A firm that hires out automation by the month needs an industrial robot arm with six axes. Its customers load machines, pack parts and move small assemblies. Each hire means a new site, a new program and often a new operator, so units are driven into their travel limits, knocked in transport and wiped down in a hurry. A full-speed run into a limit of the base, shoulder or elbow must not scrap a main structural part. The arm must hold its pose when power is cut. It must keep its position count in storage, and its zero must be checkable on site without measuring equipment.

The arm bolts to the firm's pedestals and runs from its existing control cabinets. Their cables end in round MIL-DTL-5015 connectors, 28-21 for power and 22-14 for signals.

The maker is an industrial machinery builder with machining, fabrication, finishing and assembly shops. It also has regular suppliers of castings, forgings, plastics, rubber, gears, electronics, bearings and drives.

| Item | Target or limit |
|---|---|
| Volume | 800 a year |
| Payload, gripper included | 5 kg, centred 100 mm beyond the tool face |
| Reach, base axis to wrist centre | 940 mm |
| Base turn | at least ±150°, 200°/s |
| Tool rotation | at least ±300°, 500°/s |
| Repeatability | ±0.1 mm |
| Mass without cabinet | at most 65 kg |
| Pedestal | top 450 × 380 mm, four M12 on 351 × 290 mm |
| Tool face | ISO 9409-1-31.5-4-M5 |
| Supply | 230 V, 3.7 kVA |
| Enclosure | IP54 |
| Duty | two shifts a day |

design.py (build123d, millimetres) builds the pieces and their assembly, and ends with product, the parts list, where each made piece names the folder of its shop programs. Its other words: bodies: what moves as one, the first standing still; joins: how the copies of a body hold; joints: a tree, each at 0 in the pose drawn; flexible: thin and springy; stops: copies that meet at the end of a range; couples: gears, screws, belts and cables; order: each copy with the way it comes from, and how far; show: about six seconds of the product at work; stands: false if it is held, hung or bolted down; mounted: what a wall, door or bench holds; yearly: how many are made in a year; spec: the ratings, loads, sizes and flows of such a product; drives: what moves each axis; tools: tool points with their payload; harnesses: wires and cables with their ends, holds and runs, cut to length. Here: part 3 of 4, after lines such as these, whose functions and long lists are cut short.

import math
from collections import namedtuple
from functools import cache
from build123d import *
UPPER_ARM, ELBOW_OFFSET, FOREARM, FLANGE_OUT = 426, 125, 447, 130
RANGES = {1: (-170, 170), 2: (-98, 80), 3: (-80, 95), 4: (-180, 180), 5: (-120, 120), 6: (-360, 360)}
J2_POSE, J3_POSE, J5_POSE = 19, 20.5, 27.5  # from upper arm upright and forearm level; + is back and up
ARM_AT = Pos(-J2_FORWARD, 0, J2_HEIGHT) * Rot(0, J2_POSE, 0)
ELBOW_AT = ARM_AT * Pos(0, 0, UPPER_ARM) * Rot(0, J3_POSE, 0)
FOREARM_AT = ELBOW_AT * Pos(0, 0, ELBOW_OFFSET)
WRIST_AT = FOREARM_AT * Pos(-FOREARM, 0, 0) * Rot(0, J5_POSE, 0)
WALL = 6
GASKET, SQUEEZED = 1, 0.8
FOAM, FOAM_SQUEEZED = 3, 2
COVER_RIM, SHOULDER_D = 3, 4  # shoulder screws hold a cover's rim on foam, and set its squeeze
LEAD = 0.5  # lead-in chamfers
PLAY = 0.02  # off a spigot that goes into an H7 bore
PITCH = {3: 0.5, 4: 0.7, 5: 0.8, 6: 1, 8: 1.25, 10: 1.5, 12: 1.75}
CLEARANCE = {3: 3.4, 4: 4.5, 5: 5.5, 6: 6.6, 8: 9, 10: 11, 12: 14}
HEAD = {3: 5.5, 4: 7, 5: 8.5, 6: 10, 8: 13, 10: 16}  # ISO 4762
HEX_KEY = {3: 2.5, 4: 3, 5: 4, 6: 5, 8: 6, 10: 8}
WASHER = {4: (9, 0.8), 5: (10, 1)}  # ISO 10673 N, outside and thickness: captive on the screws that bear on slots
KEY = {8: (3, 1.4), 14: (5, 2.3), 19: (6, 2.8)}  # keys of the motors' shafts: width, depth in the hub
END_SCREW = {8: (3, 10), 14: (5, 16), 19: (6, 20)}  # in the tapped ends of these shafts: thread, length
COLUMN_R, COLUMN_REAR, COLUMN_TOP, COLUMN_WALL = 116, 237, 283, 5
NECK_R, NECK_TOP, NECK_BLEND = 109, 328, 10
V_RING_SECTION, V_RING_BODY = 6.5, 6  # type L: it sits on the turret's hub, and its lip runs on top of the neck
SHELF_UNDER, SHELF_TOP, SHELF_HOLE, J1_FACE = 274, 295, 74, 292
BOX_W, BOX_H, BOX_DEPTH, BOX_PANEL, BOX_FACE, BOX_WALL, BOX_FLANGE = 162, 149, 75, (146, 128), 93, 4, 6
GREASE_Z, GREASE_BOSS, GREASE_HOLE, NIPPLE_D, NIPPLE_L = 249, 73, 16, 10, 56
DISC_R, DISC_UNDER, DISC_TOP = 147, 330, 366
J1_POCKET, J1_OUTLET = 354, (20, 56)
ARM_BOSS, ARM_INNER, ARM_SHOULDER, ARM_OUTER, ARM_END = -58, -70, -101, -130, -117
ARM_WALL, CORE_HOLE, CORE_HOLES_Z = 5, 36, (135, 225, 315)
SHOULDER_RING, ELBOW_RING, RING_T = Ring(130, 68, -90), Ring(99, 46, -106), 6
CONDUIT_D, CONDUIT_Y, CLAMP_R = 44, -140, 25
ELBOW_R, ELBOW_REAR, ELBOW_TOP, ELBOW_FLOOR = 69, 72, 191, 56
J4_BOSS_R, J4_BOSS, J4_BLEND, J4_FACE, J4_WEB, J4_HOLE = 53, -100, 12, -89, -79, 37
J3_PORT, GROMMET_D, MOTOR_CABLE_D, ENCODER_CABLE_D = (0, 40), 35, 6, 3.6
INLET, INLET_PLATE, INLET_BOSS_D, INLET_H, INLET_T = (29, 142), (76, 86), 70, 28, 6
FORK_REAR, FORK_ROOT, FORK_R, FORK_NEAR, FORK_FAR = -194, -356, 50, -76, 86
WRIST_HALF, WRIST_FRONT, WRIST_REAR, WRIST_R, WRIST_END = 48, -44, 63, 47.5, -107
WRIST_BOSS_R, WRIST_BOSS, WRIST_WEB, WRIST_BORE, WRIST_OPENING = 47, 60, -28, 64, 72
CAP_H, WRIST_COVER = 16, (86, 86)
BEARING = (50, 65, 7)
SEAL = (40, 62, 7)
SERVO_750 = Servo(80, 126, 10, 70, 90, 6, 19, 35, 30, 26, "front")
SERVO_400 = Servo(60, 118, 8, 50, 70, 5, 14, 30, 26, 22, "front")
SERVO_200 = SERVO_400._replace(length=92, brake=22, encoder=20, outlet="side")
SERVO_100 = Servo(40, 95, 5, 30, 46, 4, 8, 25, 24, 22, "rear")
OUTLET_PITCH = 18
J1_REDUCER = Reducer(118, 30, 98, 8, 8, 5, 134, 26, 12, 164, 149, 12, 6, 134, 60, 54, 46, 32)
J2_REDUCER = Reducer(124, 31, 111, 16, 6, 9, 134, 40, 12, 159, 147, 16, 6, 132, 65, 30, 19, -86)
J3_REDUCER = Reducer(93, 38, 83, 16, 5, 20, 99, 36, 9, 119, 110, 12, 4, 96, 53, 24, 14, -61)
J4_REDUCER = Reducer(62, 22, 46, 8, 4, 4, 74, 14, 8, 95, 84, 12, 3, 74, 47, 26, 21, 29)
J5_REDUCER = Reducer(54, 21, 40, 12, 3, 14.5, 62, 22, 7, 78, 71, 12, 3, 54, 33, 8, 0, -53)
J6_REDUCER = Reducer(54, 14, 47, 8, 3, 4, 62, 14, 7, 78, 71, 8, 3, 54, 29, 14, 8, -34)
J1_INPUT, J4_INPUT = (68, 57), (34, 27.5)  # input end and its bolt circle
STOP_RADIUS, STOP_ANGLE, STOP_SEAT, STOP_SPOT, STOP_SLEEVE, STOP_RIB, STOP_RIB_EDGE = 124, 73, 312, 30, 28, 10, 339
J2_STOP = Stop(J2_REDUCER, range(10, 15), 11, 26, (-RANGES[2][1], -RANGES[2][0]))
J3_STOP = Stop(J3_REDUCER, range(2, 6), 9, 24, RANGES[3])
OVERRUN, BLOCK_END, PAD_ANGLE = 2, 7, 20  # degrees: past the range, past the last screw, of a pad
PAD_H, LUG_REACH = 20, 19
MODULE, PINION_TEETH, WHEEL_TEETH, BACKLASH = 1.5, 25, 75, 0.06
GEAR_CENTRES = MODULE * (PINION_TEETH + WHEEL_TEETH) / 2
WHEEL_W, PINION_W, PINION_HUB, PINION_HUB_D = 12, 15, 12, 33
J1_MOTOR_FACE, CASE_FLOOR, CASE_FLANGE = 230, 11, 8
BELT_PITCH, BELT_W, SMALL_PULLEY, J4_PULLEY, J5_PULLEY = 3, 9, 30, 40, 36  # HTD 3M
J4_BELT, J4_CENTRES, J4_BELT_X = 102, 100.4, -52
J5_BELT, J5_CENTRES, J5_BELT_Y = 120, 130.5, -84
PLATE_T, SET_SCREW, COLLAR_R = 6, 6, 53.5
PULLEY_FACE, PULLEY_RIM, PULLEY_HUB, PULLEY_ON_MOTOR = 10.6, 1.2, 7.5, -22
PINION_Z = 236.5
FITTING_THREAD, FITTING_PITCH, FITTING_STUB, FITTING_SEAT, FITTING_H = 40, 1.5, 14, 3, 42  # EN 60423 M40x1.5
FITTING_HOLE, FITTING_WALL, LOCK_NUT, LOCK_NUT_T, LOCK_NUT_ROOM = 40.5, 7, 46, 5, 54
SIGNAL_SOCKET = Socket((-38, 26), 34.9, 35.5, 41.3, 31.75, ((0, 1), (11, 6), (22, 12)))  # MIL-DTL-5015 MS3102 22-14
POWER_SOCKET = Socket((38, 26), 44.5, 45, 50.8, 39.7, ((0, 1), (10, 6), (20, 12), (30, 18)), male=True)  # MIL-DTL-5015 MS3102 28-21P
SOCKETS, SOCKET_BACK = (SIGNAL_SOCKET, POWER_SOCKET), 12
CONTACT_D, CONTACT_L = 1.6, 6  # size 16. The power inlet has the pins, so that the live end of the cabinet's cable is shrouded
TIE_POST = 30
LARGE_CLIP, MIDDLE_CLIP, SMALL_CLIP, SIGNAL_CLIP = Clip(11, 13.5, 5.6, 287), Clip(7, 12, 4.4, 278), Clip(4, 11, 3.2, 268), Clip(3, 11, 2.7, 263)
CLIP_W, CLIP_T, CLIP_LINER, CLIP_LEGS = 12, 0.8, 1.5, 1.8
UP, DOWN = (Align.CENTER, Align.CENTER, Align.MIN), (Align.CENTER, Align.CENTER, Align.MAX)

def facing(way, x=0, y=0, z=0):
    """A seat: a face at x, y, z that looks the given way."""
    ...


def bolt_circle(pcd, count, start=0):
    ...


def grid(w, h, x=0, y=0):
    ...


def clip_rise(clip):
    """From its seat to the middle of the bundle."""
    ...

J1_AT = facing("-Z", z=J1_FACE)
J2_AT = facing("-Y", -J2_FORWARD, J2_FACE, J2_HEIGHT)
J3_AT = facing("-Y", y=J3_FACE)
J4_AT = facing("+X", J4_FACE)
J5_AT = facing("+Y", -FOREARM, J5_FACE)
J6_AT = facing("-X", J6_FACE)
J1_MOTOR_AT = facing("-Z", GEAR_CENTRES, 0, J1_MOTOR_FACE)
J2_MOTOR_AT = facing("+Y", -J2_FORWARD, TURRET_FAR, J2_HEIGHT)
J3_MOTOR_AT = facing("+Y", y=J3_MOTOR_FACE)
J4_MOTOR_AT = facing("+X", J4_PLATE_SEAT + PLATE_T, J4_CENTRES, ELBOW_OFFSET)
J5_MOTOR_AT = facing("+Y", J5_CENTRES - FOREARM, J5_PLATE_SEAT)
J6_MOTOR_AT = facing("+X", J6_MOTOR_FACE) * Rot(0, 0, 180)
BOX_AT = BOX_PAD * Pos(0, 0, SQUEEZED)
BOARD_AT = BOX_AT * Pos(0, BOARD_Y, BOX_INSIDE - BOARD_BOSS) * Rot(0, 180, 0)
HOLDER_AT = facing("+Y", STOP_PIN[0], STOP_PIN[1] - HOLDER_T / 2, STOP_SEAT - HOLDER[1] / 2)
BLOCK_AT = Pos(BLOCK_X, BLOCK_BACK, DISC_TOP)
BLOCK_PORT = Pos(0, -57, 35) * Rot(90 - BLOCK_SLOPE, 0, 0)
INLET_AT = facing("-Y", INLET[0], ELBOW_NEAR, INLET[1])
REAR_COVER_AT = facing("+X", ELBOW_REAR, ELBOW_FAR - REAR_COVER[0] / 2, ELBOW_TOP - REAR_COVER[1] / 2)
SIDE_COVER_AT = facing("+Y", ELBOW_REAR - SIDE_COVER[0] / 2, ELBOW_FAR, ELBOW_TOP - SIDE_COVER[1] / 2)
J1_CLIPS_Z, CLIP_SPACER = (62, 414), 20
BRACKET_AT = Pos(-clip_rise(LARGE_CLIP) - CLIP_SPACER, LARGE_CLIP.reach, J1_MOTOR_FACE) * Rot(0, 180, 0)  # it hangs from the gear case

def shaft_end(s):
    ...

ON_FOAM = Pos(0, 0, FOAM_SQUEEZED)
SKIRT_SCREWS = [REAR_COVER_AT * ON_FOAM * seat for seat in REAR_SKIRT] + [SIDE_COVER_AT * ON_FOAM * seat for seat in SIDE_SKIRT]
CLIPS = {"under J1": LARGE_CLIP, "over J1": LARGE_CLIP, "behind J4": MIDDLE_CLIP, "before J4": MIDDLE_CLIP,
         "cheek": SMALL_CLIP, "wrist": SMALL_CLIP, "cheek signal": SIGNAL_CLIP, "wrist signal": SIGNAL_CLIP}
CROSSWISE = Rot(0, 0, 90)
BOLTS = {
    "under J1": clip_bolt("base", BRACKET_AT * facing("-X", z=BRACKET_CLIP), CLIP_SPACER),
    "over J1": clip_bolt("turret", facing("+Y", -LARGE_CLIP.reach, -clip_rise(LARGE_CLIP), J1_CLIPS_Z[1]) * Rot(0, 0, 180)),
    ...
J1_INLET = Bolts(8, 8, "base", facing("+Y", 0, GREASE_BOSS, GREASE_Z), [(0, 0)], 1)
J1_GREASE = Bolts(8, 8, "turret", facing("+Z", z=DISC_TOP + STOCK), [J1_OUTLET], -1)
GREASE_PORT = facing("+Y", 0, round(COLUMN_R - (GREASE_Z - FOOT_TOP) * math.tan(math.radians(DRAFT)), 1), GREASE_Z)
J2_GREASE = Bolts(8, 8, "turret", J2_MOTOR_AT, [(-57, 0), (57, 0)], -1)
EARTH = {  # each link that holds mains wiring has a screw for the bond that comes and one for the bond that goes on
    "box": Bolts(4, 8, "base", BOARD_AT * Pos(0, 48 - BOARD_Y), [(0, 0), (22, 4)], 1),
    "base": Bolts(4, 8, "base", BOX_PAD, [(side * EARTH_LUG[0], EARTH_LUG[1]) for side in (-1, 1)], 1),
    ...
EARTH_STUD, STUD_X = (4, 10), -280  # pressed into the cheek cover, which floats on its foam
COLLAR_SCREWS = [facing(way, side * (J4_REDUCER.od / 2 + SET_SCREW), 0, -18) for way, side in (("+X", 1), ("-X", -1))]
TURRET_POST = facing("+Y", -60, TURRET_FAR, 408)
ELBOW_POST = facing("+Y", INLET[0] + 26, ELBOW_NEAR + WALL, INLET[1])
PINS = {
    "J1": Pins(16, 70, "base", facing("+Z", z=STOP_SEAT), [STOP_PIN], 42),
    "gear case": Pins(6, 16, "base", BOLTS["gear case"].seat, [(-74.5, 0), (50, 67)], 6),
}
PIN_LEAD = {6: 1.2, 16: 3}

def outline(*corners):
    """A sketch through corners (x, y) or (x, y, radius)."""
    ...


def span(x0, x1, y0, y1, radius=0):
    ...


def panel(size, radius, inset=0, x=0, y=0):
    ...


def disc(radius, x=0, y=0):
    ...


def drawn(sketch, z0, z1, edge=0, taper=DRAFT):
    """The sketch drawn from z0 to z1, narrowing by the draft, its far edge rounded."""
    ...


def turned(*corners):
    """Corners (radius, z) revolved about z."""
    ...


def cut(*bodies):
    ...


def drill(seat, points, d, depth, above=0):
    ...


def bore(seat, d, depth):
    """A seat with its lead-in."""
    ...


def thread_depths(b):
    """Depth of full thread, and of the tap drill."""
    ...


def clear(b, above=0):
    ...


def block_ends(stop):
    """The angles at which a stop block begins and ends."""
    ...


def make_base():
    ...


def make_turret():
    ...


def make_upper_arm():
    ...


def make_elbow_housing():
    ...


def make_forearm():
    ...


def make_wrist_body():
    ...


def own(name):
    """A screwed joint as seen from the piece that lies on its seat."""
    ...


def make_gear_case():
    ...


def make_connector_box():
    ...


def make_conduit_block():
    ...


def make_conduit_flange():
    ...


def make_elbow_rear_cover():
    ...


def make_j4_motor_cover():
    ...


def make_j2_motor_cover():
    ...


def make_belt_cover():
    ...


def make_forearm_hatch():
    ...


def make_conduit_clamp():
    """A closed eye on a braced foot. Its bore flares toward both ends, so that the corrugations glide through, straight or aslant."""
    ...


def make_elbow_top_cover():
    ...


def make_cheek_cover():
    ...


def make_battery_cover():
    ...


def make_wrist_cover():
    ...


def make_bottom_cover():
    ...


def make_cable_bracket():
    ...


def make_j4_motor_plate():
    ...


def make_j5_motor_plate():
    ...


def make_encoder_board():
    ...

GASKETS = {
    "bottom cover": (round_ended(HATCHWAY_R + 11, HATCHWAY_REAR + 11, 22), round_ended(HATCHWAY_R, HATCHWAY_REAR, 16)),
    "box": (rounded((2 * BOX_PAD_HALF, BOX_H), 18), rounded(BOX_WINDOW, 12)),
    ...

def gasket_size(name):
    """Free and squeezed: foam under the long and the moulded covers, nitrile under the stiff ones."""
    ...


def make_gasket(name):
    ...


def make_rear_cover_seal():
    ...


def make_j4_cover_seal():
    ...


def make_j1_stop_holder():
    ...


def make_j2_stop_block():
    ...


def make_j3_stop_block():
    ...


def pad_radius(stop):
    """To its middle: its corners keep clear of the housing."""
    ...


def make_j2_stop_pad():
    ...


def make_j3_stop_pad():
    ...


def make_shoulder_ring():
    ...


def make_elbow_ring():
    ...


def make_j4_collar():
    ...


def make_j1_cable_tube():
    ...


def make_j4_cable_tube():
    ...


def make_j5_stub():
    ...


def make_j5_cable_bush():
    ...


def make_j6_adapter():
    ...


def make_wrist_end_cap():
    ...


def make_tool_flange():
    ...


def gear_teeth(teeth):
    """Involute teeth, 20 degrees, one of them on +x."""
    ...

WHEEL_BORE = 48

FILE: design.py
def make_j1_gear_wheel():
    with BuildPart() as wheel:
        extrude(Pos(0, 0, -2) * gear_teeth(WHEEL_TEETH), amount=WHEEL_W, dir=(0, 0, 1))
        Hole(WHEEL_BORE / 2)
        bore(facing("-Z", z=-2), J1_INPUT[0], 2)
        clear(own("J1 wheel"))
    return wheel.part


def keyway(shaft, z0, z1, play=0):
    """The room of the key in a hub, on +x; with play over it, the key itself."""
    width, depth = KEY[shaft]
    return drawn(span(0, shaft / 2 + depth - play, -width / 2, width / 2), z0, z1, taper=0)


def on_shaft(shaft, z):
    """The place of a set screw whose tip bears on a shaft."""
    return facing("+Y", 0, (shaft - PLAY) / 2 + SET_SCREW, z)


def make_j1_pinion():
    with BuildPart() as pinion:
        extrude(Pos(0, 0, PINION_HUB) * gear_teeth(PINION_TEETH), amount=PINION_W, dir=(0, 0, 1))
        Cylinder(PINION_HUB_D / 2, PINION_HUB, align=UP)
        bore(facing("-Z"), SERVO_750.shaft, PINION_HUB + PINION_W)
        cut(keyway(SERVO_750.shaft, 0, PINION_HUB + PINION_W))
        drill(on_shaft(SERVO_750.shaft, PINION_HUB / 2), [(0, 0)], 4, SET_SCREW + 2, above=2)
    return pinion.part


# ---- Bought: servo motors. The flange lies on z = 0, the shaft points to -z, the sockets stand on +x or on the rear end

def servo_section(s):
    """Square, with the corners relieved for the screws."""
    notch = s.pcd / math.sqrt(8) - HEAD[s.m] / 2 - 0.5
    with BuildSketch() as sketch:
        Rectangle(s.frame, s.frame)
        with PolarLocations(0, 4):
            add(span(notch, s.frame, notch, s.frame, HEAD[s.m] / 2), mode=Mode.SUBTRACT)
    return sketch.sketch


def servo_sockets(s):
    """The mouths of the power and the encoder socket."""
    joint, sides = s.length - s.encoder, (-OUTLET_PITCH / 2, OUTLET_PITCH / 2)
    return {"side": [facing("+X", s.frame / 2 + 7, 0, joint + z) for z in (-14, 7)],
            "rear": [Pos(x, 0, s.length + 7) * CROSSWISE for x in sides],
            "front": [Pos(s.frame / 2 + 7, y, joint - 4) * Rot(180, 0, 90) for y in sides]}[s.outlet]


def socket_block(s, which):
    width, depth = (14, 14) if s.outlet == "front" else (12, 7)
    return servo_sockets(s)[which] * drawn(panel((15, width), 0), 0, -depth, taper=0)


def rotor_size(s):
    """Radius and far end of the magnets."""
    return round(0.27 * s.frame), s.length - s.encoder - s.brake - 6


@cache
def servo_stator(s):
    r, end = rotor_size(s)
    with BuildPart() as stator:
        extrude(servo_section(s), amount=end + 6, dir=(0, 0, 1))
        extrude(panel((s.frame, s.frame), 3), amount=s.flange, dir=(0, 0, 1))
        Cylinder((s.spigot - PLAY) / 2, 2.5, align=DOWN)
        drill(Pos(0, 0, s.flange), bolt_circle(s.pcd, 4, 45), CLEARANCE[s.m], s.flange)
        drill(Pos(0, 0, end + 0.3), [(0, 0)], 2 * r + 1, end - s.flange + 0.6)
        Hole(s.shaft / 2 + 0.02)
    return stator.part


@cache
def servo_brake(s):
    with BuildPart() as brake:
        add(drawn(servo_section(s), s.length - s.encoder - s.brake, s.length - s.encoder, taper=0))
        Hole(s.shaft / 2 + 0.3)
        if s.outlet == "side":
            add(socket_block(s, 0))
    return brake.part


@cache
def servo_encoder(s):
    with BuildPart() as encoder:
        add(drawn(servo_section(s), s.length - s.encoder, s.length, taper=0))
        chamfer(encoder.faces().sort_by(Axis.Z)[-1].edges(), 1)
        drill(Pos(0, 0, s.length - s.encoder + 9), [(0, 0)], s.shaft + 0.6, 9)
        add([socket_block(s, k) for k in range(s.outlet == "side", 2)])
    return encoder.part


@cache
def servo_rotor(s):
    r, end = rotor_size(s)
    shaft, tail = (s.shaft - PLAY) / 2, s.length - s.encoder + 8
    with BuildPart() as rotor:
        add(turned((0, -s.shaft_l), (shaft - LEAD, -s.shaft_l), (shaft, LEAD - s.shaft_l), (shaft, s.flange), (r, s.flange), (r, end), (shaft, end), (shaft, tail), (0, tail)))
        add(keyway(s.shaft, 2 - s.shaft_l, -9, 0.2))
        m = END_SCREW[s.shaft][0]
        drill(shaft_end(s), [(0, 0)], m, 2 * m + 2)
    return rotor.part


# ---- Bought: reducers. The output face lies on z = 0 and looks up; cycloidal and strain wave units have the same plain inside, without teeth

GAP, RACE, CORD = 0.3, 2.2, 2
# An input that sits on its motor's shaft is screwed to it through the middle of the output, which a cap then seals
SHAFT_SCREWS = {r: BOLTS[name]._replace(seat=at.inverse() * BOLTS[name].seat)
                for r, at, name in ((J2_REDUCER, J2_AT, "J2 shaft"), (J3_REDUCER, J3_AT, "J3 shaft"), (J6_REDUCER, J6_AT, "J6 shaft"))}
SCREW_WAY, SEALING_CAP = 12, (16, 4)


def hub_end(r):
    b = SHAFT_SCREWS.get(r)
    return max(3 - r.out_l, b.seat.position.Z + b.grip) if b else 3 - r.out_l


def race(r, grow=0):
    """The square track of the crossed rollers."""
    x, z, size = r.out_d / 2 + GAP / 2, 3.5 - r.out_l, RACE + grow
    return turned((x - size, z), (x, z - size), (x + size, z), (x, z + size))


def o_ring_at(r):
    return Pos(0, 0, -min(r.flange_at + r.flange_t + 6, r.length - 4))


TUBE_HOLES = BOLTS["J4 tube"]._replace(seat=facing("-Z", z=-J4_REDUCER.length))


def grease_ways(r):
    """The windows of the hollow cycloidal unit, which let the grease through."""
    if r == J1_REDUCER:
        drill(Location(), bolt_circle(SHELF_HOLE + 2, 4, 22.5), 8, r.length)

def reducer_case(r, holes=None, grooved=False):
    inner, ring, seat, back = r.out_d / 2 + GAP, r.back / 2 - 6 + GAP, -r.flange_at - r.flange_t, (r.back - PLAY) / 2
    with BuildPart() as case:
        add(turned((inner, -r.nose), ((r.body - PLAY) / 2, -r.nose), ((r.body - PLAY) / 2, -r.flange_at), ((r.od - PLAY) / 2, -r.flange_at), ((r.od - PLAY) / 2, seat),
                   (back, seat), (back, LEAD - r.length), (back - LEAD, -r.length), (r.shaft / 2 + 0.03, -r.length), (r.shaft / 2 + 0.03, 4 - r.length),
                   (ring, 4 - r.length), (ring, -r.out_l - GAP), (inner, -r.out_l - GAP)))
        cut(race(r))
        grease_ways(r)
        drill(Pos(0, 0, -r.flange_at), bolt_circle(r.pcd, r.n), CLEARANCE[r.m], r.flange_t)
        if grooved:
            cut(o_ring_at(r) * turned(*grid(3, 2.8, r.back / 2)))
        if holes:
            drill(holes.seat, holes.points, holes.m, thread_depths(holes)[0])
    return case.part


def reducer_output(r):
    outer, cup, inner = (r.out_d - PLAY) / 2, r.back / 2 - 6, r.shaft / 2 + 0.03
    centre = [(inner, 0)] if r.tip > 0 else [(inner, hub_end(r) + 1), (0, hub_end(r) + 1), (0, 0)]
    with BuildPart() as output:
        add(turned((outer - LEAD, 0), (outer, -LEAD), (outer, -r.out_l), (cup, -r.out_l), (cup, 4 + GAP - r.length), (cup - 1.5, 4 + GAP - r.length),
                   (cup - 1.5, -r.out_l), (inner, -r.out_l), *centre))
        cut(race(r, 0.04))
        grease_ways(r)
        drill(Location(), bolt_circle(r.out_pcd, r.out_n), r.out_m, 2 * r.out_m + 2)
        if r in SHAFT_SCREWS:
            Hole(SCREW_WAY / 2)
            bore(Location(), SEALING_CAP[0], SEALING_CAP[1] + LEAD)
    return output.part


def reducer_input(r, end=None):
    """The wave generator or crank on its shaft: hollow with a bolt circle, bored for the motor's shaft, or keyed for a pulley."""
    shaft, cam, low = (r.shaft - PLAY) / 2, r.back / 2 - 7.5 - GAP, 4 + GAP - r.length
    with BuildPart() as part:
        add(drawn(disc(cam), low, -r.out_l - GAP, taper=0))
        grease_ways(r)
        if end:
            add(drawn(disc(shaft), 1 - r.length, r.tip, taper=0))
            add(drawn(disc((end[0] - PLAY) / 2), LEAD, r.tip, taper=0))
            m = 4 if end[0] > 50 else 3
            drill(Pos(0, 0, r.tip), bolt_circle(end[1], 6), m, 2 * m + 2)
            Hole(r.bore / 2)
        else:
            add(drawn(disc(shaft), r.tip, hub_end(r), taper=0))
        if b := SHAFT_SCREWS.get(r):
            floor = b.seat.position.Z
            bore(facing("-Z", z=r.tip), r.bore, floor - r.tip)
            cut(keyway(r.bore, r.tip, floor))
            clear(b)
            drill(b.seat * Pos(0, 0, b.grip), b.points, SCREW_WAY, 0, above=r.length)
        if not r.bore:
            add(keyway(r.shaft, r.tip + 1, -r.length - 2, 0.2))
    return part.part


def o_ring(r):
    with BuildPart() as ring:
        Torus(r.back / 2 - 1.5 + CORD / 2, CORD / 2)
    return ring.part


# ---- Bought: HTD 3M belts and pulleys, with the belt's middle on z = 0

def pitch_radius(teeth):
    return teeth * BELT_PITCH / (2 * math.pi)


def pulley_rim(teeth):
    r = pitch_radius(teeth) - 0.38
    with BuildPart() as rim:
        with BuildSketch():
            Circle(r)
            with PolarLocations(r, teeth):
                add(outline((0.3, 1.1), (-1.28, 0.7), (-1.28, -0.7), (0.3, -1.1)), mode=Mode.SUBTRACT)
        extrude(amount=PULLEY_FACE / 2, both=True)
        with Locations(*[(0, 0, side * (PULLEY_FACE + PULLEY_RIM) / 2) for side in (-1, 1)]):
            Cylinder(round(r + 2), PULLEY_RIM)
    return rim.part


PULLEY_SIDE = PULLEY_FACE / 2 + PULLEY_RIM
PULLEY_SCREW = PULLEY_SIDE + PULLEY_HUB / 2


@cache
def keyed_pulley(shaft, teeth=SMALL_PULLEY):
    with BuildPart() as pulley:
        add(pulley_rim(teeth))
        add(drawn(disc(shaft / 2 + SET_SCREW), PULLEY_SIDE, PULLEY_SIDE + PULLEY_HUB, taper=0))
        Hole(shaft / 2)
        cut(keyway(shaft, -20, 20))
        drill(on_shaft(shaft, PULLEY_SCREW), [(0, 0)], 4, SET_SCREW + 2, above=1)
    return pulley.part


def make_j4_pulley():
    seat = J4_FACE + J4_REDUCER.tip - J4_BELT_X
    with BuildPart() as pulley:
        add(pulley_rim(J4_PULLEY))
        add(drawn(disc(J4_INPUT[0] / 2 + 2), seat - 2, -PULLEY_SIDE, taper=0))
        drill(Pos(0, 0, seat), [(0, 0)], J4_INPUT[0], 2)
        Hole(J4_REDUCER.bore / 2)
        clear(BOLTS["J4 pulley"]._replace(seat=Pos(0, 0, seat)))
    return pulley.part


def timing_belt(teeth, first, second, centres):
    """Round a pulley at the origin and one at x = centres."""
    r1, r2 = pitch_radius(first), pitch_radius(second)
    lean = math.asin((r1 - r2) / centres)
    wrap, run = r1 * (math.pi / 2 + lean), centres * math.cos(lean)

    def point(s, h):
        """s along the pitch line from its end on -x, and h outside it."""
        side, s = math.copysign(1, s), abs(s)
        if s < wrap:
            return -(r1 + h) * math.cos(s / r1), side * (r1 + h) * math.sin(s / r1)
        if s < wrap + run:
            return (r1 + h) * math.sin(lean) + (s - wrap) * math.cos(lean), side * ((r1 + h) * math.cos(lean) - (s - wrap) * math.sin(lean))
        angle = math.pi / 2 - lean - (s - wrap - run) / r2
        return centres + (r2 + h) * math.cos(angle), side * (r2 + h) * math.sin(angle)

    back, tooth = 0.8, ((-1, -0.38), (-0.6, -1.5), (0.6, -1.5), (1, -0.38))
    with BuildPart() as belt:
        with BuildSketch():
            with BuildLine():
                ThreePointArc(point(wrap, back), point(0, back), point(-wrap, back))
                Line(point(-wrap, back), point(-wrap - run, back))
                ThreePointArc(point(-wrap - run, back), (centres + r2 + back, 0), point(wrap + run, back))
                Line(point(wrap + run, back), point(wrap, back))
            make_face()
            add(outline(*[point(k * BELT_PITCH + u, h) for k in range(1 - teeth // 2, teeth // 2 + 1) for u, h in tooth]), mode=Mode.SUBTRACT)
        extrude(amount=BELT_W / 2, both=True)
    return belt.part


# ---- Bought: small parts

def bearing_ring(outer):
    middle, w = (BEARING[0] + BEARING[1]) / 4, BEARING[2]
    r0, r1 = (middle + 1, BEARING[1] / 2) if outer else (BEARING[0] / 2, middle - 1)
    with BuildPart() as ring:
        add(turned((r0, 0, 0.3), (r1, 0, 0.3), (r1, w, 0.3), (r0, w, 0.3)))
        with Locations((0, 0, w / 2)):  # the row of balls goes with the outer ring
            Torus(middle, 1.9 if outer else 1.93, mode=Mode.ADD if outer else Mode.SUBTRACT)
    return ring.part


@cache
def make_lip_seal():
    r, rim, w = SEAL[0] / 2, SEAL[1] / 2 + 0.1, SEAL[2]
    return turned((rim - 0.7, 0), (rim, 0.7), (rim, w - 0.7), (rim - 0.7, w), (rim - 3, w), (rim - 3, 2), (r + 2.5, 2), (r + 2.5, w - 0.4),
                  (r + 1.5, w - 0.4), (r - 0.2, w - 2), (r + 1.4, 2), (r + 1.5, 0))


def make_v_ring():
    """As fitted, stretched from its free bore of 144, and from the face that its lip runs on."""
    r, gap = J1_REDUCER.od / 2 - 0.1, DISC_UNDER - NECK_TOP
    rim, back = r + V_RING_SECTION, gap + V_RING_BODY
    return turned((r, gap - 0.4), (rim, -0.2), (rim, 0.7), (r + 2, gap + 0.2), (rim, gap + 2), (rim, back), (r, back))


@cache
def make_sealing_cap():
    r, w = SEALING_CAP[0] / 2 + 0.1, SEALING_CAP[1]
    return turned((0, 0), (r - 0.4, 0), (r, -0.4), (r, 0.6 - w), (r - 0.6, -w), (r - 1.8, -w), (r - 1.8, -1.5), (0, -1.5))


@cache
def make_core_plug():
    r = CORE_HOLE / 2
    return turned((0, 1.5), (r + 3, 1.5, 1), (r + 3, 0), (r, 0), (r, -ARM_WALL), (r + 1.2, -ARM_WALL), (r - 0.5, -ARM_WALL - 2), (r - 2.5, -ARM_WALL - 2), (r - 2.5, 0), (0, 0))


def hex_socket(top, flats, depth):
    with BuildPart() as socket:
        with BuildSketch(Plane.XY.offset(top)):
            RegularPolygon(flats / 2, 6, major_radius=False)
        extrude(amount=-depth)
    return socket.part


@cache
def cap_screw(m, length):
    head = HEAD[m] / 2
    with BuildPart() as screw:
        add(turned((0, -length), (0.4 * m, -length), (m / 2, 0.1 * m - length), (m / 2, 0), (head, 0), (head, 0.9 * m), (head - 0.1 * m, m), (0, m)))
        cut(hex_socket(m, HEX_KEY[m], 0.55 * m))
    return screw.part


@cache
def washer_screw(m, length):
    d, t = WASHER[m]
    with BuildPart() as screw:
        add(Pos(0, 0, t) * cap_screw(m, length))
        Cylinder(d / 2, t, align=UP)
    return screw.part


@cache
def make_shoulder_screw():
    b = BOLTS["hatch"]
    shoulder, tip = -b.grip - FOAM_SQUEEZED, -b.length - FOAM_SQUEEZED
    with BuildPart() as screw:
        add(turned((0, tip), (0.4 * b.m, tip), (b.m / 2, tip + 0.3), (b.m / 2, shoulder), (SHOULDER_D / 2, shoulder), (SHOULDER_D / 2, 0), (3.5, 0), (3.5, 2.7), (3.2, 3), (0, 3)))
        cut(hex_socket(3, 2, 1.5))
    return screw.part


@cache
def set_screw(m, length):
    with BuildPart() as screw:
        add(turned((0, -length), (0.39 * m, -length), (m / 2, 0.11 * m - length), (m / 2, 0), (0, 0)))
        cut(hex_socket(0, m / 2, 0.4 * length))
    return screw.part


@cache
def make_lock_washer():
    with BuildPart() as washer:
        with BuildSketch():
            Circle(4)
            Circle(2.15, mode=Mode.SUBTRACT)
            with PolarLocations(4, 11):
                Rectangle(2, 0.6, mode=Mode.SUBTRACT)
        extrude(amount=EARTH["box"].grip)
    return washer.part


def make_earth_stud():
    m, length = EARTH_STUD
    return turned((0, 0), (m / 2, 0), (m / 2, length - LEAD), (m / 2 - LEAD, length), (0, length))


def make_earth_nut():
    with BuildPart() as nut:
        add(hex_socket(3.2, 7, 3.2))
        Hole(EARTH_STUD[0] / 2)
    return nut.part


@cache
def standoff(m, length):
    with BuildPart() as post:
        add(hex_socket(length, HEAD[m], length))
        Cylinder(m / 2, 6, align=DOWN)
        drill(Pos(0, 0, length), [(0, 0)], m, 6)
    return post.part


@cache
def dowel_pin(name):
    p = PINS[name]
    r, lead = p.d / 2, PIN_LEAD[p.d]
    return turned((0, 0), (r - lead * math.tan(math.radians(15)), 0), (r, lead), (r, p.length, 0.08 * p.d), (0, p.length))


def make_buffer_sleeve():
    p = PINS["J1"]
    return turned((p.d / 2 - 0.15, 0), (STOP_SLEEVE / 2, 0), (STOP_SLEEVE / 2, p.out), (p.d / 2 - 0.15, p.out))


@cache
def clip_band(clip):
    """The screw stands on the origin, and the bundle runs along y on -x."""
    r, bend = clip_rise(clip) - CLIP_T / 2, 1.9
    fall = math.asin((clip_rise(clip) - CLIP_LEGS + CLIP_T / 2 - bend) / (r + bend))
    x, z, end = (r + bend) * math.cos(fall) - clip.reach, CLIP_LEGS - CLIP_T / 2, CLIP_W / 2
    with BuildPart() as band:
        with BuildLine(Plane.XZ) as path:
            Line((end, CLIP_T / 2), (-clip.reach, CLIP_T / 2))
            CenterArc((-clip.reach, clip_rise(clip)), r, -90, -270 - math.degrees(fall))
            CenterArc((x, z + bend), bend, 180 - math.degrees(fall), 90 + math.degrees(fall))
            Line((x, z), (end, z))
        with BuildSketch(Plane((end, 0, CLIP_T / 2), x_dir=(0, 1, 0), z_dir=(-1, 0, 0))):
            Rectangle(CLIP_W, CLIP_T)
        sweep(path=path.line)
        Hole(2.65)
        fillet(band.edges().filter_by(Axis.Z).group_by(Axis.X)[-1], 0.4 * CLIP_W)
    return band.part


@cache
def clip_liner(clip):
    with BuildPart() as liner:
        with BuildSketch(Plane.YZ.offset(-clip.reach)) as channel:  # it grips the band's edges
            add(span(-CLIP_W / 2 - 1.2, CLIP_W / 2 + 1.2, -0.8, CLIP_T + CLIP_LINER))
            add(span(-CLIP_W / 2 - 0.05, CLIP_W / 2 + 0.05, -0.05, CLIP_T + 0.05), mode=Mode.SUBTRACT)
            add(span(2 - CLIP_W / 2, CLIP_W / 2 - 2, -1.1, 0.1), mode=Mode.SUBTRACT)
        extrude(amount=clip.run)
        revolve(channel.sketch, axis=Axis((-clip.reach, 0, clip_rise(clip)), (0, 1, 0)), revolution_arc=clip.arc)
        split(bisect_by=Plane.XY)
    return liner.part


def make_clip_spacer():
    return turned((2.65, 0), (5, 0), (5, CLIP_SPACER), (2.65, CLIP_SPACER))


def make_grease_nipple():
    thread, r, neck = J1_INLET.m / 2, NIPPLE_D / 2, NIPPLE_L - 7.5
    with BuildPart() as nipple:
        add(turned((1.5, -J1_INLET.length), (thread - 0.6, -J1_INLET.length), (thread, 0.6 - J1_INLET.length), (thread, 0), (r, 1), (r, neck), (3, neck), (2.45, neck + 1.4),
                   (2.45, neck + 2.8), (3.25, neck + 3.8), (3.25, neck + 4.9), (1.6, NIPPLE_L), (0, NIPPLE_L), (0, neck - 5), (1.5, neck - 5)))
        add(hex_socket(neck, 11, 5))
    return nipple.part


def make_nipple_grommet():
    r, hole = GREASE_HOLE / 2, NIPPLE_D / 2 - 0.1
    return turned((hole, 2), (r + 3, 2, 1), (r + 3, 0), (r, 0), (r, -COLUMN_WALL), (r + 1.2, -COLUMN_WALL), (r - 0.5, -COLUMN_WALL - 2), (hole, -COLUMN_WALL - 2))


@cache
def make_conduit_fitting():
    mouth, thread, body = CONDUIT_D / 2 + 0.2, FITTING_THREAD / 2, CONDUIT_D / 2 + 4
    return turned((16.5, -FITTING_STUB), (thread - 1, -FITTING_STUB), (thread, 1 - FITTING_STUB), (thread, 0), (body, 0), (body, 7), (body - 1.5, 8), (body - 1.5, 11), (body, 14),
                  (body, FITTING_H - 10), (body + 1, FITTING_H - 9), (body + 1, FITTING_H, 1), (mouth, FITTING_H), (mouth, FITTING_SEAT), (16.5, FITTING_SEAT, 2))


@cache
def make_lock_nut():
    with BuildPart() as nut:
        add(hex_socket(0, LOCK_NUT, LOCK_NUT_T))
        Cylinder(0.56 * LOCK_NUT, LOCK_NUT_T, align=DOWN, mode=Mode.INTERSECT)
        Hole(FITTING_THREAD / 2)
    return nut.part


def contact_places(socket):
    return [p for pcd, count in socket.rings for p in bolt_circle(pcd, count)]


def socket_flange(s, thickness):
    with BuildPart() as flange:
        extrude(panel((s.flange, s.flange), 4), amount=thickness, dir=(0, 0, 1))
        drill(Pos(0, 0, thickness), grid(s.screws, s.screws), CLEARANCE[3], thickness)
    return flange.part


def panel_socket(s):
    r = s.shell / 2
    with BuildPart() as socket:
        add(turned((0, -SOCKET_BACK), (r, -SOCKET_BACK), (r, 24, 2), (r - 3, 24), (r - 3, 12), (0, 12)))
        add(socket_flange(s, 3))
        insert = Pos(0, 0, 12)
        if s.male:
            with Locations(insert), Locations(*contact_places(s)):
                Cylinder(CONTACT_D / 2, CONTACT_L, align=UP)
        else:
            drill(insert, contact_places(s), CONTACT_D, CONTACT_L)
    return socket.part


def socket_gasket(s):
    with BuildPart() as gasket:
        add(socket_flange(s, GASKET))
        Hole(s.hole / 2)
    return gasket.part


GROMMET_BORES = [(-OUTLET_PITCH / 2, MOTOR_CABLE_D), (OUTLET_PITCH / 2, ENCODER_CABLE_D)]


def make_grommet():  # slit to each bore, it closes on the two leads of the J3 motor
    r = GROMMET_D / 2
    with BuildPart() as grommet:
        add(turned((0, 3), (r - 3, 3), (r - 3, -2, 1), (r + 2.5, -2, 1), (r + 2.5, 0), (r, 0), (r, WALL), (r + 1.2, WALL), (r - 0.5, WALL + 2), (0, WALL + 2)))
        for x, d in GROMMET_BORES:
            drill(Pos(0, 0, WALL + 2), [(x, 0)], d - 0.2, WALL)
    return grommet.part


# ---- Assembly

FRAMES = {"base": Location(), "turret": Location(), "J1 input": Location(), "upper arm": ARM_AT, "elbow": ELBOW_AT,
          "forearm": FOREARM_AT, "J4 input": FOREARM_AT, "wrist": WRIST_AT, "flange": WRIST_AT, "J2 rotor": Location(), "J3 rotor": ELBOW_AT, "J6 rotor": WRIST_AT}
REDUCERS = {1: J1_AT, 2: J2_AT, 3: ELBOW_AT * J3_AT, 4: FOREARM_AT * J4_AT, 5: FOREARM_AT * J5_AT, 6: WRIST_AT * J6_AT}
MOTORS = {1: J1_MOTOR_AT, 2: J2_MOTOR_AT * Rot(0, 0, 90), 3: ELBOW_AT * J3_MOTOR_AT * Rot(0, 0, -90),
          4: ELBOW_AT * J4_MOTOR_AT * Rot(0, 0, 180), 5: FOREARM_AT * J5_MOTOR_AT, 6: WRIST_AT * J6_MOTOR_AT}
SERVOS = {1: (SERVO_750, 750, 1), 2: (SERVO_750, 750, 2), 3: (SERVO_400, 400, 1), 4: (SERVO_200, 200, 1), 5: (SERVO_100, 100, 1), 6: (SERVO_100, 100, 2)}
PINION_AT = Pos(GEAR_CENTRES, 0, PINION_Z)
J4_BELT_AT = FOREARM_AT * facing("+X", J4_BELT_X)
J5_BELT_AT = FOREARM_AT * facing("+Y", -FOREARM, J5_BELT_Y)
J4_DRIVER_AT, J5_DRIVER_AT = (MOTORS[k] * Pos(0, 0, PULLEY_ON_MOTOR) for k in (4, 5))
FITTINGS = [BLOCK_AT * BLOCK_PORT, ELBOW_AT * INLET_AT * Pos(0, 0, INLET_H)]
SOCKETS_AT = [BOX_AT * Pos(*s.at, BOX_FACE + SQUEEZED) for s in SOCKETS]
GROMMET_AT = ELBOW_AT * Pos(*J3_PORT, ELBOW_FLOOR - 0.3)
STOPS_AT = {2: REDUCERS[2] * Pos(0, 0, -J2_REDUCER.flange_at), 3: REDUCERS[3] * Pos(0, 0, -J3_REDUCER.flange_at)}
STUD_AT = FOREARM_AT * facing("-Y", STUD_X, FORK_FAR + FOAM_SQUEEZED)
BEARING_AT = WRIST_AT * facing("+Y", y=WRIST_BOSS - BEARING[2] - 1)


def seat_of(name):
    return FRAMES[BOLTS[name].link] * BOLTS[name].seat


def on_gasket(name):
    return seat_of(name) * Pos(0, 0, gasket_size(name)[1])


def places(*joints):
    return [FRAMES[b.link] * b.seat * Pos(x, y) for b in joints for x, y in b.points]


def heads(*joints):
    return [at * Pos(0, 0, b.grip) for b in joints for at in places(b)]


def screw_piece(b):
    kind = "Washer screw" if b.washer else "Screw"
    return "Shoulder screw" if b.shouldered else f"{kind} M{b.m}x{b.length}"


Screw = namedtuple("Screw", "joint piece length link at")
SCREWS = [Screw(name, screw_piece(b), b.length, b.link, at * Pos(0, 0, gasket_size(name)[1] * (name in GASKETS))) for name, b in BOLTS.items() for at in heads(b)]
SCREWS += [Screw(f"skirt {k}", "Screw M4x8", 8, "elbow", ELBOW_AT * seat) for k, seat in enumerate(SKIRT_SCREWS)]
SCREW_NAMES = [f"{s.piece}-{sum(t.piece == s.piece for t in SCREWS[:k + 1])}" for k, s in enumerate(SCREWS)]
CLIPS_AT = {name: seat_of(name) * Pos(0, 0, BOLTS[name].grip - CLIP_LEGS) for name in CLIPS}


def pins(name):
    return [at * Pos(0, 0, PINS[name].out - PINS[name].length) * dowel_pin(name) for at in places(PINS[name])]


def screws(m, length):
    return [s.at * cap_screw(m, length) for s in SCREWS if s.piece == f"Screw M{m}x{length}"]


def washer_screws(b):
    return [at * washer_screw(b.m, b.length) for at in heads(b)]


def pad_places(axis, stop):
    start, end = block_ends(stop)
    return [STOPS_AT[axis] * Rot(0, 0, angle) * Pos(pad_radius(stop), 0, stop.height - PAD_H / 2) for angle in (start - PAD_ANGLE / 2, end + PAD_ANGLE / 2)]


def clip_places(clip):
    return [at for name, at in CLIPS_AT.items() if CLIPS[name] == clip]


if __name__ == "__main__":
    assembly = Compound(children=[
        Location() * make_base(),  # Base-1
        Location() * make_turret(),  # Turret-1
        ARM_AT * make_upper_arm(),  # Upper arm-1
        ELBOW_AT * make_elbow_housing(),  # Elbow housing-1
        FOREARM_AT * make_forearm(),  # Forearm-1
        WRIST_AT * make_wrist_body(),  # Wrist body-1
        REDUCERS[6] * make_tool_flange(),  # Tool flange-1
        Location() * make_gear_case(),  # Gear case-1
        BOX_AT * make_connector_box(),  # Connector box-1
        BLOCK_AT * make_conduit_block(),  # Conduit block-1
        seat_of("inlet") * make_conduit_flange(),  # Conduit flange-1
        seat_of("clamp") * make_conduit_clamp(),  # Conduit clamp-1
        on_gasket("J2 cover") * make_j2_motor_cover(),  # J2 motor cover-1
        ELBOW_AT * REAR_COVER_AT * ON_FOAM * make_elbow_rear_cover(),  # Elbow rear cover-1
        ELBOW_AT * SIDE_COVER_AT * ON_FOAM * make_j4_motor_cover(),  # J4 motor cover-1
        on_gasket("top cover") * make_elbow_top_cover(),  # Elbow top cover-1
        on_gasket("belt cover") * make_belt_cover(),  # Belt cover-1
        on_gasket("cheek cover") * make_cheek_cover(),  # Cheek cover-1
        on_gasket("hatch") * make_forearm_hatch(),  # Forearm hatch-1
        on_gasket("wrist cover") * make_wrist_cover(),  # Wrist cover-1
        seat_of("end cap") * make_wrist_end_cap(),  # Wrist end cap-1
        on_gasket("bottom cover") * make_bottom_cover(),  # Bottom cover-1
        on_gasket("battery cover") * make_battery_cover(),  # Battery cover-1
        seat_of("battery cover") * make_gasket("battery cover"),  # Battery gasket-1
        seat_of("bottom cover") * make_gasket("bottom cover"),  # Bottom gasket-1
        seat_of("box") * make_gasket("box"),  # Box gasket-1
        seat_of("top cover") * make_gasket("top cover"),  # Elbow gasket-1
        seat_of("J2 cover") * make_gasket("J2 cover"),  # J2 cover gasket-1
        *[seat_of(name) * make_gasket("belt cover") for name in ("belt cover", "cheek cover")],  # Fork gasket
        seat_of("hatch") * make_gasket("hatch"),  # Hatch gasket-1
        seat_of("wrist cover") * make_gasket("wrist cover"),  # Wrist gasket-1
        ELBOW_AT * REAR_COVER_AT * make_rear_cover_seal(),  # Rear cover seal-1
        ELBOW_AT * SIDE_COVER_AT * make_j4_cover_seal(),  # J4 cover seal-1
        BRACKET_AT * make_cable_bracket(),  # Cable bracket-1
        HOLDER_AT * make_j1_stop_holder(),  # J1 stop holder-1
        STOPS_AT[2] * make_j2_stop_block(),  # J2 stop block-1
        STOPS_AT[3] * make_j3_stop_block(),  # J3 stop block-1
        *[at * make_j2_stop_pad() for at in pad_places(2, J2_STOP)],  # J2 stop pad
        *[at * make_j3_stop_pad() for at in pad_places(3, J3_STOP)],  # J3 stop pad
        ARM_AT * facing("-Y", y=SHOULDER_RING.seat) * make_shoulder_ring(),  # Shoulder ring-1
        ARM_AT * facing("-Y", 0, ELBOW_RING.seat, UPPER_ARM) * make_elbow_ring(),  # Elbow ring-1
        REDUCERS[4] * make_j4_collar(),  # J4 collar-1
        Pos(0, 0, J1_MOTOR_FACE) * make_j1_cable_tube(),  # J1 cable tube-1
        seat_of("J4 tube") * make_j4_cable_tube(),  # J4 cable tube-1
        seat_of("stub") * make_j5_stub(),  # J5 stub-1
        seat_of("stub") * make_j5_cable_bush(),  # J5 cable bush-1
        seat_of("J6 flange") * make_j6_adapter(),  # J6 adapter-1
        seat_of("J1 wheel") * make_j1_gear_wheel(),  # J1 gear wheel-1
        PINION_AT * make_j1_pinion(),  # J1 pinion-1
        seat_of("J4 motor") * Pos(0, 0, -PLATE_T) * make_j4_motor_plate(),  # J4 motor plate-1
        seat_of("J5 plate") * make_j5_motor_plate(),  # J5 motor plate-1
        BOARD_AT * make_encoder_board(),  # Encoder board-1
        *[MOTORS[k] * servo_stator(SERVO_750) for k in (1, 2)],  # Servo 750 stator
        *[MOTORS[k] * servo_brake(SERVO_750) for k in (1, 2)],  # Servo 750 brake
        *[MOTORS[k] * servo_encoder(SERVO_750) for k in (1, 2)],  # Servo 750 encoder
        *[MOTORS[k] * servo_rotor(SERVO_750) for k in (1, 2)],  # Servo 750 rotor
        MOTORS[3] * servo_stator(SERVO_400),  # Servo 400 stator-1
        MOTORS[3] * servo_brake(SERVO_400),  # Servo 400 brake-1
        MOTORS[3] * servo_encoder(SERVO_400),  # Servo 400 encoder-1
        MOTORS[3] * servo_rotor(SERVO_400),  # Servo 400 rotor-1
        MOTORS[4] * servo_stator(SERVO_200),  # Servo 200 stator-1
        MOTORS[4] * servo_brake(SERVO_200),  # Servo 200 brake-1
        MOTORS[4] * servo_encoder(SERVO_200),  # Servo 200 encoder-1
        MOTORS[4] * servo_rotor(SERVO_200),  # Servo 200 rotor-1
        *[MOTORS[k] * servo_stator(SERVO_100) for k in (5, 6)],  # Servo 100 stator
        *[MOTORS[k] * servo_brake(SERVO_100) for k in (5, 6)],  # Servo 100 brake
        *[MOTORS[k] * servo_encoder(SERVO_100) for k in (5, 6)],  # Servo 100 encoder
        *[MOTORS[k] * servo_rotor(SERVO_100) for k in (5, 6)],  # Servo 100 rotor
        REDUCERS[1] * reducer_case(J1_REDUCER, grooved=True),  # J1 reducer case-1
        REDUCERS[1] * race(J1_REDUCER),  # J1 reducer rollers-1
        REDUCERS[1] * reducer_output(J1_REDUCER),  # J1 reducer output-1
        REDUCERS[1] * reducer_input(J1_REDUCER, J1_INPUT),  # J1 reducer input-1
        REDUCERS[2] * reducer_case(J2_REDUCER, grooved=True),  # J2 reducer case-1
        REDUCERS[2] * race(J2_REDUCER),  # J2 reducer rollers-1
        seat_of("J2 output") * reducer_output(J2_REDUCER),  # J2 reducer output-1
        REDUCERS[2] * Rot(0, 0, -90) * reducer_input(J2_REDUCER),  # J2 reducer input-1
        REDUCERS[3] * reducer_case(J3_REDUCER, grooved=True),  # J3 reducer case-1
        REDUCERS[3] * race(J3_REDUCER),  # J3 reducer rollers-1
        seat_of("J3 output") * reducer_output(J3_REDUCER),  # J3 reducer output-1
        REDUCERS[3] * Rot(0, 0, 90) * reducer_input(J3_REDUCER),  # J3 reducer input-1
        REDUCERS[4] * reducer_case(J4_REDUCER, TUBE_HOLES),  # J4 reducer case-1
        REDUCERS[4] * race(J4_REDUCER),  # J4 reducer rollers-1
        REDUCERS[4] * reducer_output(J4_REDUCER),  # J4 reducer output-1
        REDUCERS[4] * reducer_input(J4_REDUCER, J4_INPUT),  # J4 reducer input-1
        REDUCERS[5] * reducer_case(J5_REDUCER),  # J5 reducer case-1
        REDUCERS[5] * race(J5_REDUCER),  # J5 reducer rollers-1
        seat_of("J5 output") * reducer_output(J5_REDUCER),  # J5 reducer output-1
        REDUCERS[5] * reducer_input(J5_REDUCER),  # J5 reducer input-1
        REDUCERS[6] * reducer_case(J6_REDUCER),  # J6 reducer case-1
        REDUCERS[6] * race(J6_REDUCER),  # J6 reducer rollers-1
        REDUCERS[6] * reducer_output(J6_REDUCER),  # J6 reducer output-1
        REDUCERS[6] * Rot(0, 0, 180) * reducer_input(J6_REDUCER),  # J6 reducer input-1
        REDUCERS[1] * o_ring_at(J1_REDUCER) * o_ring(J1_REDUCER),  # J1 O-ring-1
        REDUCERS[2] * o_ring_at(J2_REDUCER) * o_ring(J2_REDUCER),  # J2 O-ring-1
        REDUCERS[3] * o_ring_at(J3_REDUCER) * o_ring(J3_REDUCER),  # J3 O-ring-1
        facing("-Z", z=J1_POCKET + SEAL[2] + 1) * make_lip_seal(),  # Lip seal-1
        WRIST_AT * facing("+X", WRIST_END - CAP_H + 2) * make_lip_seal(),  # Lip seal-2
        Pos(0, 0, NECK_TOP) * make_v_ring(),  # J1 V-ring-1
        *[REDUCERS[k] * Pos(0, 0, -LEAD) * make_sealing_cap() for k in (2, 3, 6)],  # Sealing cap
        *[ARM_AT * facing("+Y", 0, ARM_INNER, z) * make_core_plug() for z in CORE_HOLES_Z],  # Core plug
        BEARING_AT * bearing_ring(True),  # J5 bearing outer ring-1
        BEARING_AT * bearing_ring(False),  # J5 bearing inner ring-1
        J4_BELT_AT * make_j4_pulley(),  # J4 reducer pulley-1
        J4_DRIVER_AT * keyed_pulley(SERVO_200.shaft),  # J4 motor pulley-1
        J5_BELT_AT * keyed_pulley(J5_REDUCER.shaft, J5_PULLEY),  # J5 reducer pulley-1
        J5_DRIVER_AT * keyed_pulley(SERVO_100.shaft),  # J5 motor pulley-1
        J4_BELT_AT * timing_belt(J4_BELT, J4_PULLEY, SMALL_PULLEY, J4_CENTRES),  # J4 belt-1
        J5_BELT_AT * timing_belt(J5_BELT, J5_PULLEY, SMALL_PULLEY, J5_CENTRES),  # J5 belt-1
        PINION_AT * on_shaft(SERVO_750.shaft, PINION_HUB / 2) * set_screw(4, SET_SCREW),  # Set screw-1
        J4_DRIVER_AT * on_shaft(SERVO_200.shaft, PULLEY_SCREW) * set_screw(4, SET_SCREW),  # Set screw-2
        *[at * on_shaft(SERVO_100.shaft, PULLEY_SCREW) * set_screw(4, SET_SCREW) for at in (J5_BELT_AT, J5_DRIVER_AT)],  # Set screw
        *[REDUCERS[4] * at * set_screw(4, SET_SCREW) for at in COLLAR_SCREWS],  # Set screw
        *[at * set_screw(J1_GREASE.m, J1_GREASE.length) for at in heads(J1_GREASE, J2_GREASE)],  # Grease plug
        *pins("gear case"),  # Gear case pin
        *pins("J1"),  # J1 stop pin

        *[at * make_buffer_sleeve() for at in places(PINS["J1"])],  # J1 stop buffer
        J1_INLET.seat * make_grease_nipple(),  # Grease nipple-1
        GREASE_PORT * make_nipple_grommet(),  # Nipple grommet-1
        *[at * make_conduit_fitting() for at in FITTINGS],  # Conduit fitting
        *[at * Pos(0, 0, -FITTING_WALL) * make_lock_nut() for at in FITTINGS],  # Conduit lock nut
        SOCKETS_AT[0] * panel_socket(SIGNAL_SOCKET),  # Signal socket-1
        SOCKETS_AT[1] * panel_socket(POWER_SOCKET),  # Power socket-1
        SOCKETS_AT[0] * Pos(0, 0, -SQUEEZED) * socket_gasket(SIGNAL_SOCKET),  # Signal socket gasket-1
        SOCKETS_AT[1] * Pos(0, 0, -SQUEEZED) * socket_gasket(POWER_SOCKET),  # Power socket gasket-1
        GROMMET_AT * make_grommet(),  # Grommet-1
        *[at * standoff(4, TIE_POST) for at in (TURRET_POST, ELBOW_AT * ELBOW_POST)],  # Tie post
        seat_of("under J1") * make_clip_spacer(),  # Clip spacer-1
        *[at * clip_band(LARGE_CLIP) for at in clip_places(LARGE_CLIP)],  # Cable clip 11 band
        *[at * clip_liner(LARGE_CLIP) for at in clip_places(LARGE_CLIP)],  # Cable clip 11 liner
        *[at * clip_band(MIDDLE_CLIP) for at in clip_places(MIDDLE_CLIP)],  # Cable clip 7 band
        *[at * clip_liner(MIDDLE_CLIP) for at in clip_places(MIDDLE_CLIP)],  # Cable clip 7 liner
        *[at * clip_band(SMALL_CLIP) for at in clip_places(SMALL_CLIP)],  # Cable clip 4 band
        *[at * clip_liner(SMALL_CLIP) for at in clip_places(SMALL_CLIP)],  # Cable clip 4 liner
        *[at * clip_band(SIGNAL_CLIP) for at in clip_places(SIGNAL_CLIP)],  # Cable clip 3 band
        *[at * clip_liner(SIGNAL_CLIP) for at in clip_places(SIGNAL_CLIP)],  # Cable clip 3 liner
        *[at * make_lock_washer() for at in (*places(*EARTH.values()), STUD_AT)],  # Earth lock washer
        *[at * cap_screw(b.m, b.length) for b in EARTH.values() for at in heads(b)],  # Earth screw
        STUD_AT * Pos(0, 0, -COVER_RIM) * make_earth_stud(),  # Earth stud-1
        STUD_AT * Pos(0, 0, EARTH["box"].grip) * make_earth_nut(),  # Earth nut-1
        *[s.at * make_shoulder_screw() for s in SCREWS if s.piece == "Shoulder screw"],  # Shoulder screw
        *washer_screws(BOLTS["J5 plate"]),  # Washer screw M4x14
        *washer_screws(BOLTS["J4 plate"]),  # Washer screw M5x16
        *screws(3, 6),  # Screw M3x6
        *screws(3, 8),  # Screw M3x8
        *screws(3, 10),  # Screw M3x10
        *screws(3, 12),  # Screw M3x12
        *screws(3, 16),  # Screw M3x16
        *screws(3, 20),  # Screw M3x20
        *screws(3, 35),  # Screw M3x35
        *screws(4, 8),  # Screw M4x8
        *screws(4, 10),  # Screw M4x10
        *screws(4, 12),  # Screw M4x12
        *screws(4, 16),  # Screw M4x16
        *screws(4, 40),  # Screw M4x40
        *screws(5, 8),  # Screw M5x8
        *screws(5, 14),  # Screw M5x14
        *screws(5, 16),  # Screw M5x16
        *screws(5, 30),  # Screw M5x30
        *screws(5, 45),  # Screw M5x45
        *screws(6, 20),  # Screw M6x20
        *screws(6, 25),  # Screw M6x25
        *screws(6, 45),  # Screw M6x45
        *screws(6, 50),  # Screw M6x50
        *screws(8, 30),  # Screw M8x30
        *screws(10, 40),  # Screw M10x40
    ])

# ---- Product

def copies(name, first, last=None):
    return [f"{name}-{k}" for k in range(first, (last or first) + 1)]


def spot(at, *point):
    return [round(v, 3) for v in (at * Pos(*(point or (0, 0, 0)))).position]


def way(at, *direction):
    return [round(v, 6) for v in (at * Pos(*(direction or (0, 0, 1)))).position - at.position]


def made(folder, material, finish):
    return {"folder": folder, "material": material, "finish": finish}


def bought(name, material, finish, grams, threads=()):
    return {"bought": name, "material": material, "finish": finish, "grams": grams, **({"threads": list(threads)} if threads else {})}


def female(m, seat, points, depth, pitch=None):
    return [{"male": False, "d": m, "pitch": pitch or PITCH[m], "from": spot(seat, x, y, 0), "to": spot(seat, x, y, -depth)} for x, y in points]


def male(m, length, pitch=None, shank=0):
    return [{"male": True, "d": m, "pitch": pitch or PITCH[m], "from": [0, 0, -shank], "to": [0, 0, -length]}]


def servo_pieces(watts, s, torque, brake, grams):
    name = f"AC servo motor {watts} W 230 V, {s.frame} frame, {torque} N m at 3000 rpm, 6000 rpm at most, with shaft seal, 24 V brake {brake} N m and 17-bit absolute encoder"
    parts = (("stator", "aluminium", BLACK, 0.52), ("brake", "steel", BLACK, 0.2), ("encoder", "aluminium", BLACK, 0.06), ("rotor", "steel", "bright steel", 0.22))
    m = END_SCREW[s.shaft][0]
    tapped = {"rotor": female(m, shaft_end(s), [(0, 0)], 2 * m + 2)}
    return {f"Servo {watts} {part}": bought(name, material, finish, round(share * grams), tapped.get(part)) for part, material, finish, share in parts}


def reducer_pieces(axis, r, name, grams, in_case=None, in_input=None):
    case = female(in_case.m, in_case.seat, in_case.points, thread_depths(in_case)[0]) if in_case else ()
    end = female(in_input.m, Pos(0, 0, r.tip), in_input.points, 2 * in_input.m + 2) if in_input else ()
    output = female(r.out_m, Location(), bolt_circle(r.out_pcd, r.out_n), 2 * r.out_m + 2)
    parts = (("case", "grey steel", 0.5, case), ("rollers", "ground steel", 0.2 * r.out_d / grams, ()), ("output", "bright steel", 0.36, output), ("input", "bright steel", 0.12, end))
    return {f"J{axis} reducer {part}": bought(name, "alloy steel", finish, round(share * grams), threads) for part, finish, share, threads in parts}


def post(m, length, grams):
    return bought(f"male-female hexagon standoff M{m} x {length} + 6, steel", "free-cutting steel 11SMnPb30", "zinc steel", grams, male(m, 6) + female(m, Pos(0, 0, length), [(0, 0)], 6))


def clip_pieces(clip, band, liner):
    name = f"cushioned steel loop clamp for a {clip.d} mm cable bundle, band {CLIP_W}, hole 5.3"
    return {f"Cable clip {clip.d} band": bought(name, "steel DC01", "zinc steel", band), f"Cable clip {clip.d} liner": bought(name, "rubber EPDM", "black rubber", liner)}


def clip(name):
    """Its band and its liner."""
    alike = [other for other in CLIPS if CLIPS[other] == CLIPS[name]]
    return [f"Cable clip {CLIPS[name].d} {part}-{alike.index(name) + 1}" for part in ("band", "liner")]


def earth(name, piece="Earth screw"):
    owners = [other for other, b in EARTH.items() for _ in b.points] + ["cheek cover"]
    return [f"{piece}-{k}" for k, other in enumerate(owners, 1) if other == name]


def wiring_parts(link):
    return [part for name in CLIPS if BOLTS[name].link == link for part in clip(name)] + earth(link) + earth(link, "Earth lock washer")


def servo(axis, *parts):
    return ["Servo {1} {3}-{2}".format(*SERVOS[axis], part) for part in parts or ("stator", "brake", "encoder")]


def reducer(axis, *parts):
    return [f"J{axis} reducer {part}-1" for part in parts or ("case", "rollers")]


def whole_servo(axis):
    return servo(axis) + servo(axis, "rotor")


def whole_reducer(axis):
    return reducer(axis, "case", "rollers", "output", "input")


def put(names, at=None, travel=0):
    """A step: the copies come from the z side of the seat at; from behind it, if travel is negative."""
    step = {"put": [names] if isinstance(names, str) else names}
    return {**step, "from": way(at, 0, 0, math.copysign(1, travel)), "travel": abs(travel)} if travel else step


def threaded_in(names, frame, *moves):
    """A step of several moves, from its place outward, in the given frame."""
    return {**put(names), "path": [way(frame, *move) for move in moves]}


def belt_on(name):
    return {"put": [name], "in_place": "wound"}  # an endless belt, slipped over its pulleys while the motor is loose


def screws_of(joint):
    return [name for name, s in zip(SCREW_NAMES, SCREWS) if s.joint == joint]


def fasten(joint, travel=5):
    first = next(s for s in SCREWS if s.joint == joint)
    return put(screws_of(joint), first.at, first.length + travel)


def fit(names, joint, travel=30):
    return [put(names, seat_of(joint), travel), fasten(joint)]


def close(gasket, cover, joint, travel=30):
    return [put(gasket, seat_of(joint), travel), *fit(cover, joint, travel)]


def earth_screws(name, travel=20):
    at = FRAMES[EARTH[name].link] * EARTH[name].seat
    return [put(earth(name, "Earth lock washer"), at, travel), put(earth(name), at, travel)]


def group(name, *steps):
    return {"group": name, "steps": list(steps)}


def padded(axis):
    return group(f"J{axis} stop", put(f"J{axis} stop block-1"), put(copies(f"J{axis} stop pad", 1, 2), STOPS_AT[axis], 30))


def with_fitting(name, k, *nut_way):
    return group(name.lower(), put(f"{name}-1"), threaded_in(f"Conduit lock nut-{k}", FITTINGS[k - 1], *nut_way), put(f"Conduit fitting-{k}", FITTINGS[k - 1], 20))


def sealed(axis):
    return group(f"J{axis} reducer", put(whole_reducer(axis)), put(f"J{axis} O-ring-1", REDUCERS[axis], -40))


def shaft_screwed(axis, cap):
    return [fasten(f"J{axis} shaft", 50), put(f"Sealing cap-{cap}", REDUCERS[axis], 15)]


def hinge(name, on, moves, at, direction=(0, 0, 1), limits=None, pose=0):
    joint = {"name": name, "type": "hinge", "on": on, "moves": moves, "at": spot(at), "axis": way(at, *direction)}
    return {**joint, "range": [limit - pose for limit in limits]} if limits else joint


def stops(axis, pose, *pads):
    """The arm's lug meets a pad just past each end of the range."""
    return [{"joint": f"J{axis}", "at": limit - pose + over, "between": ["Upper arm-1", f"J{axis} stop pad-{k}"]} for limit, over, k in zip(RANGES[axis], (-OVERRUN, OVERRUN), pads)]


def geared(follows, axis, ratio):
    return {"follows": follows, "drive": f"J{axis}", "ratio": ratio, "between": reducer(axis, "input", "case" if axis in (1, 4) else "output"), "unit": True}


def drive(axis, rated, peak, speed):
    return {"joint": f"J{axis}", "by": servo(axis, "stator", "rotor"), "rated": rated, "peak": peak, "speed": speed, "brake": True}


def pose(seconds, j1, j2, j3, j4, j5, j6):
    """A move to the angles that the controller shows."""
    return {"move": {"J1": j1, "J2": j2 - J2_POSE, "J3": j3 - J3_POSE, "J4": j4, "J5": j5 - J5_POSE, "J6": j6}, "seconds": seconds}


# The foundry heat treats the castings to T6 before they are machined; that step is not listed
RED, BLACK, CAST, PLATE = "#d0202c paint", "#151517 paint", "aluminium A356", "aluminium 5052-H32"
SIDEWAYS = facing("+Y")
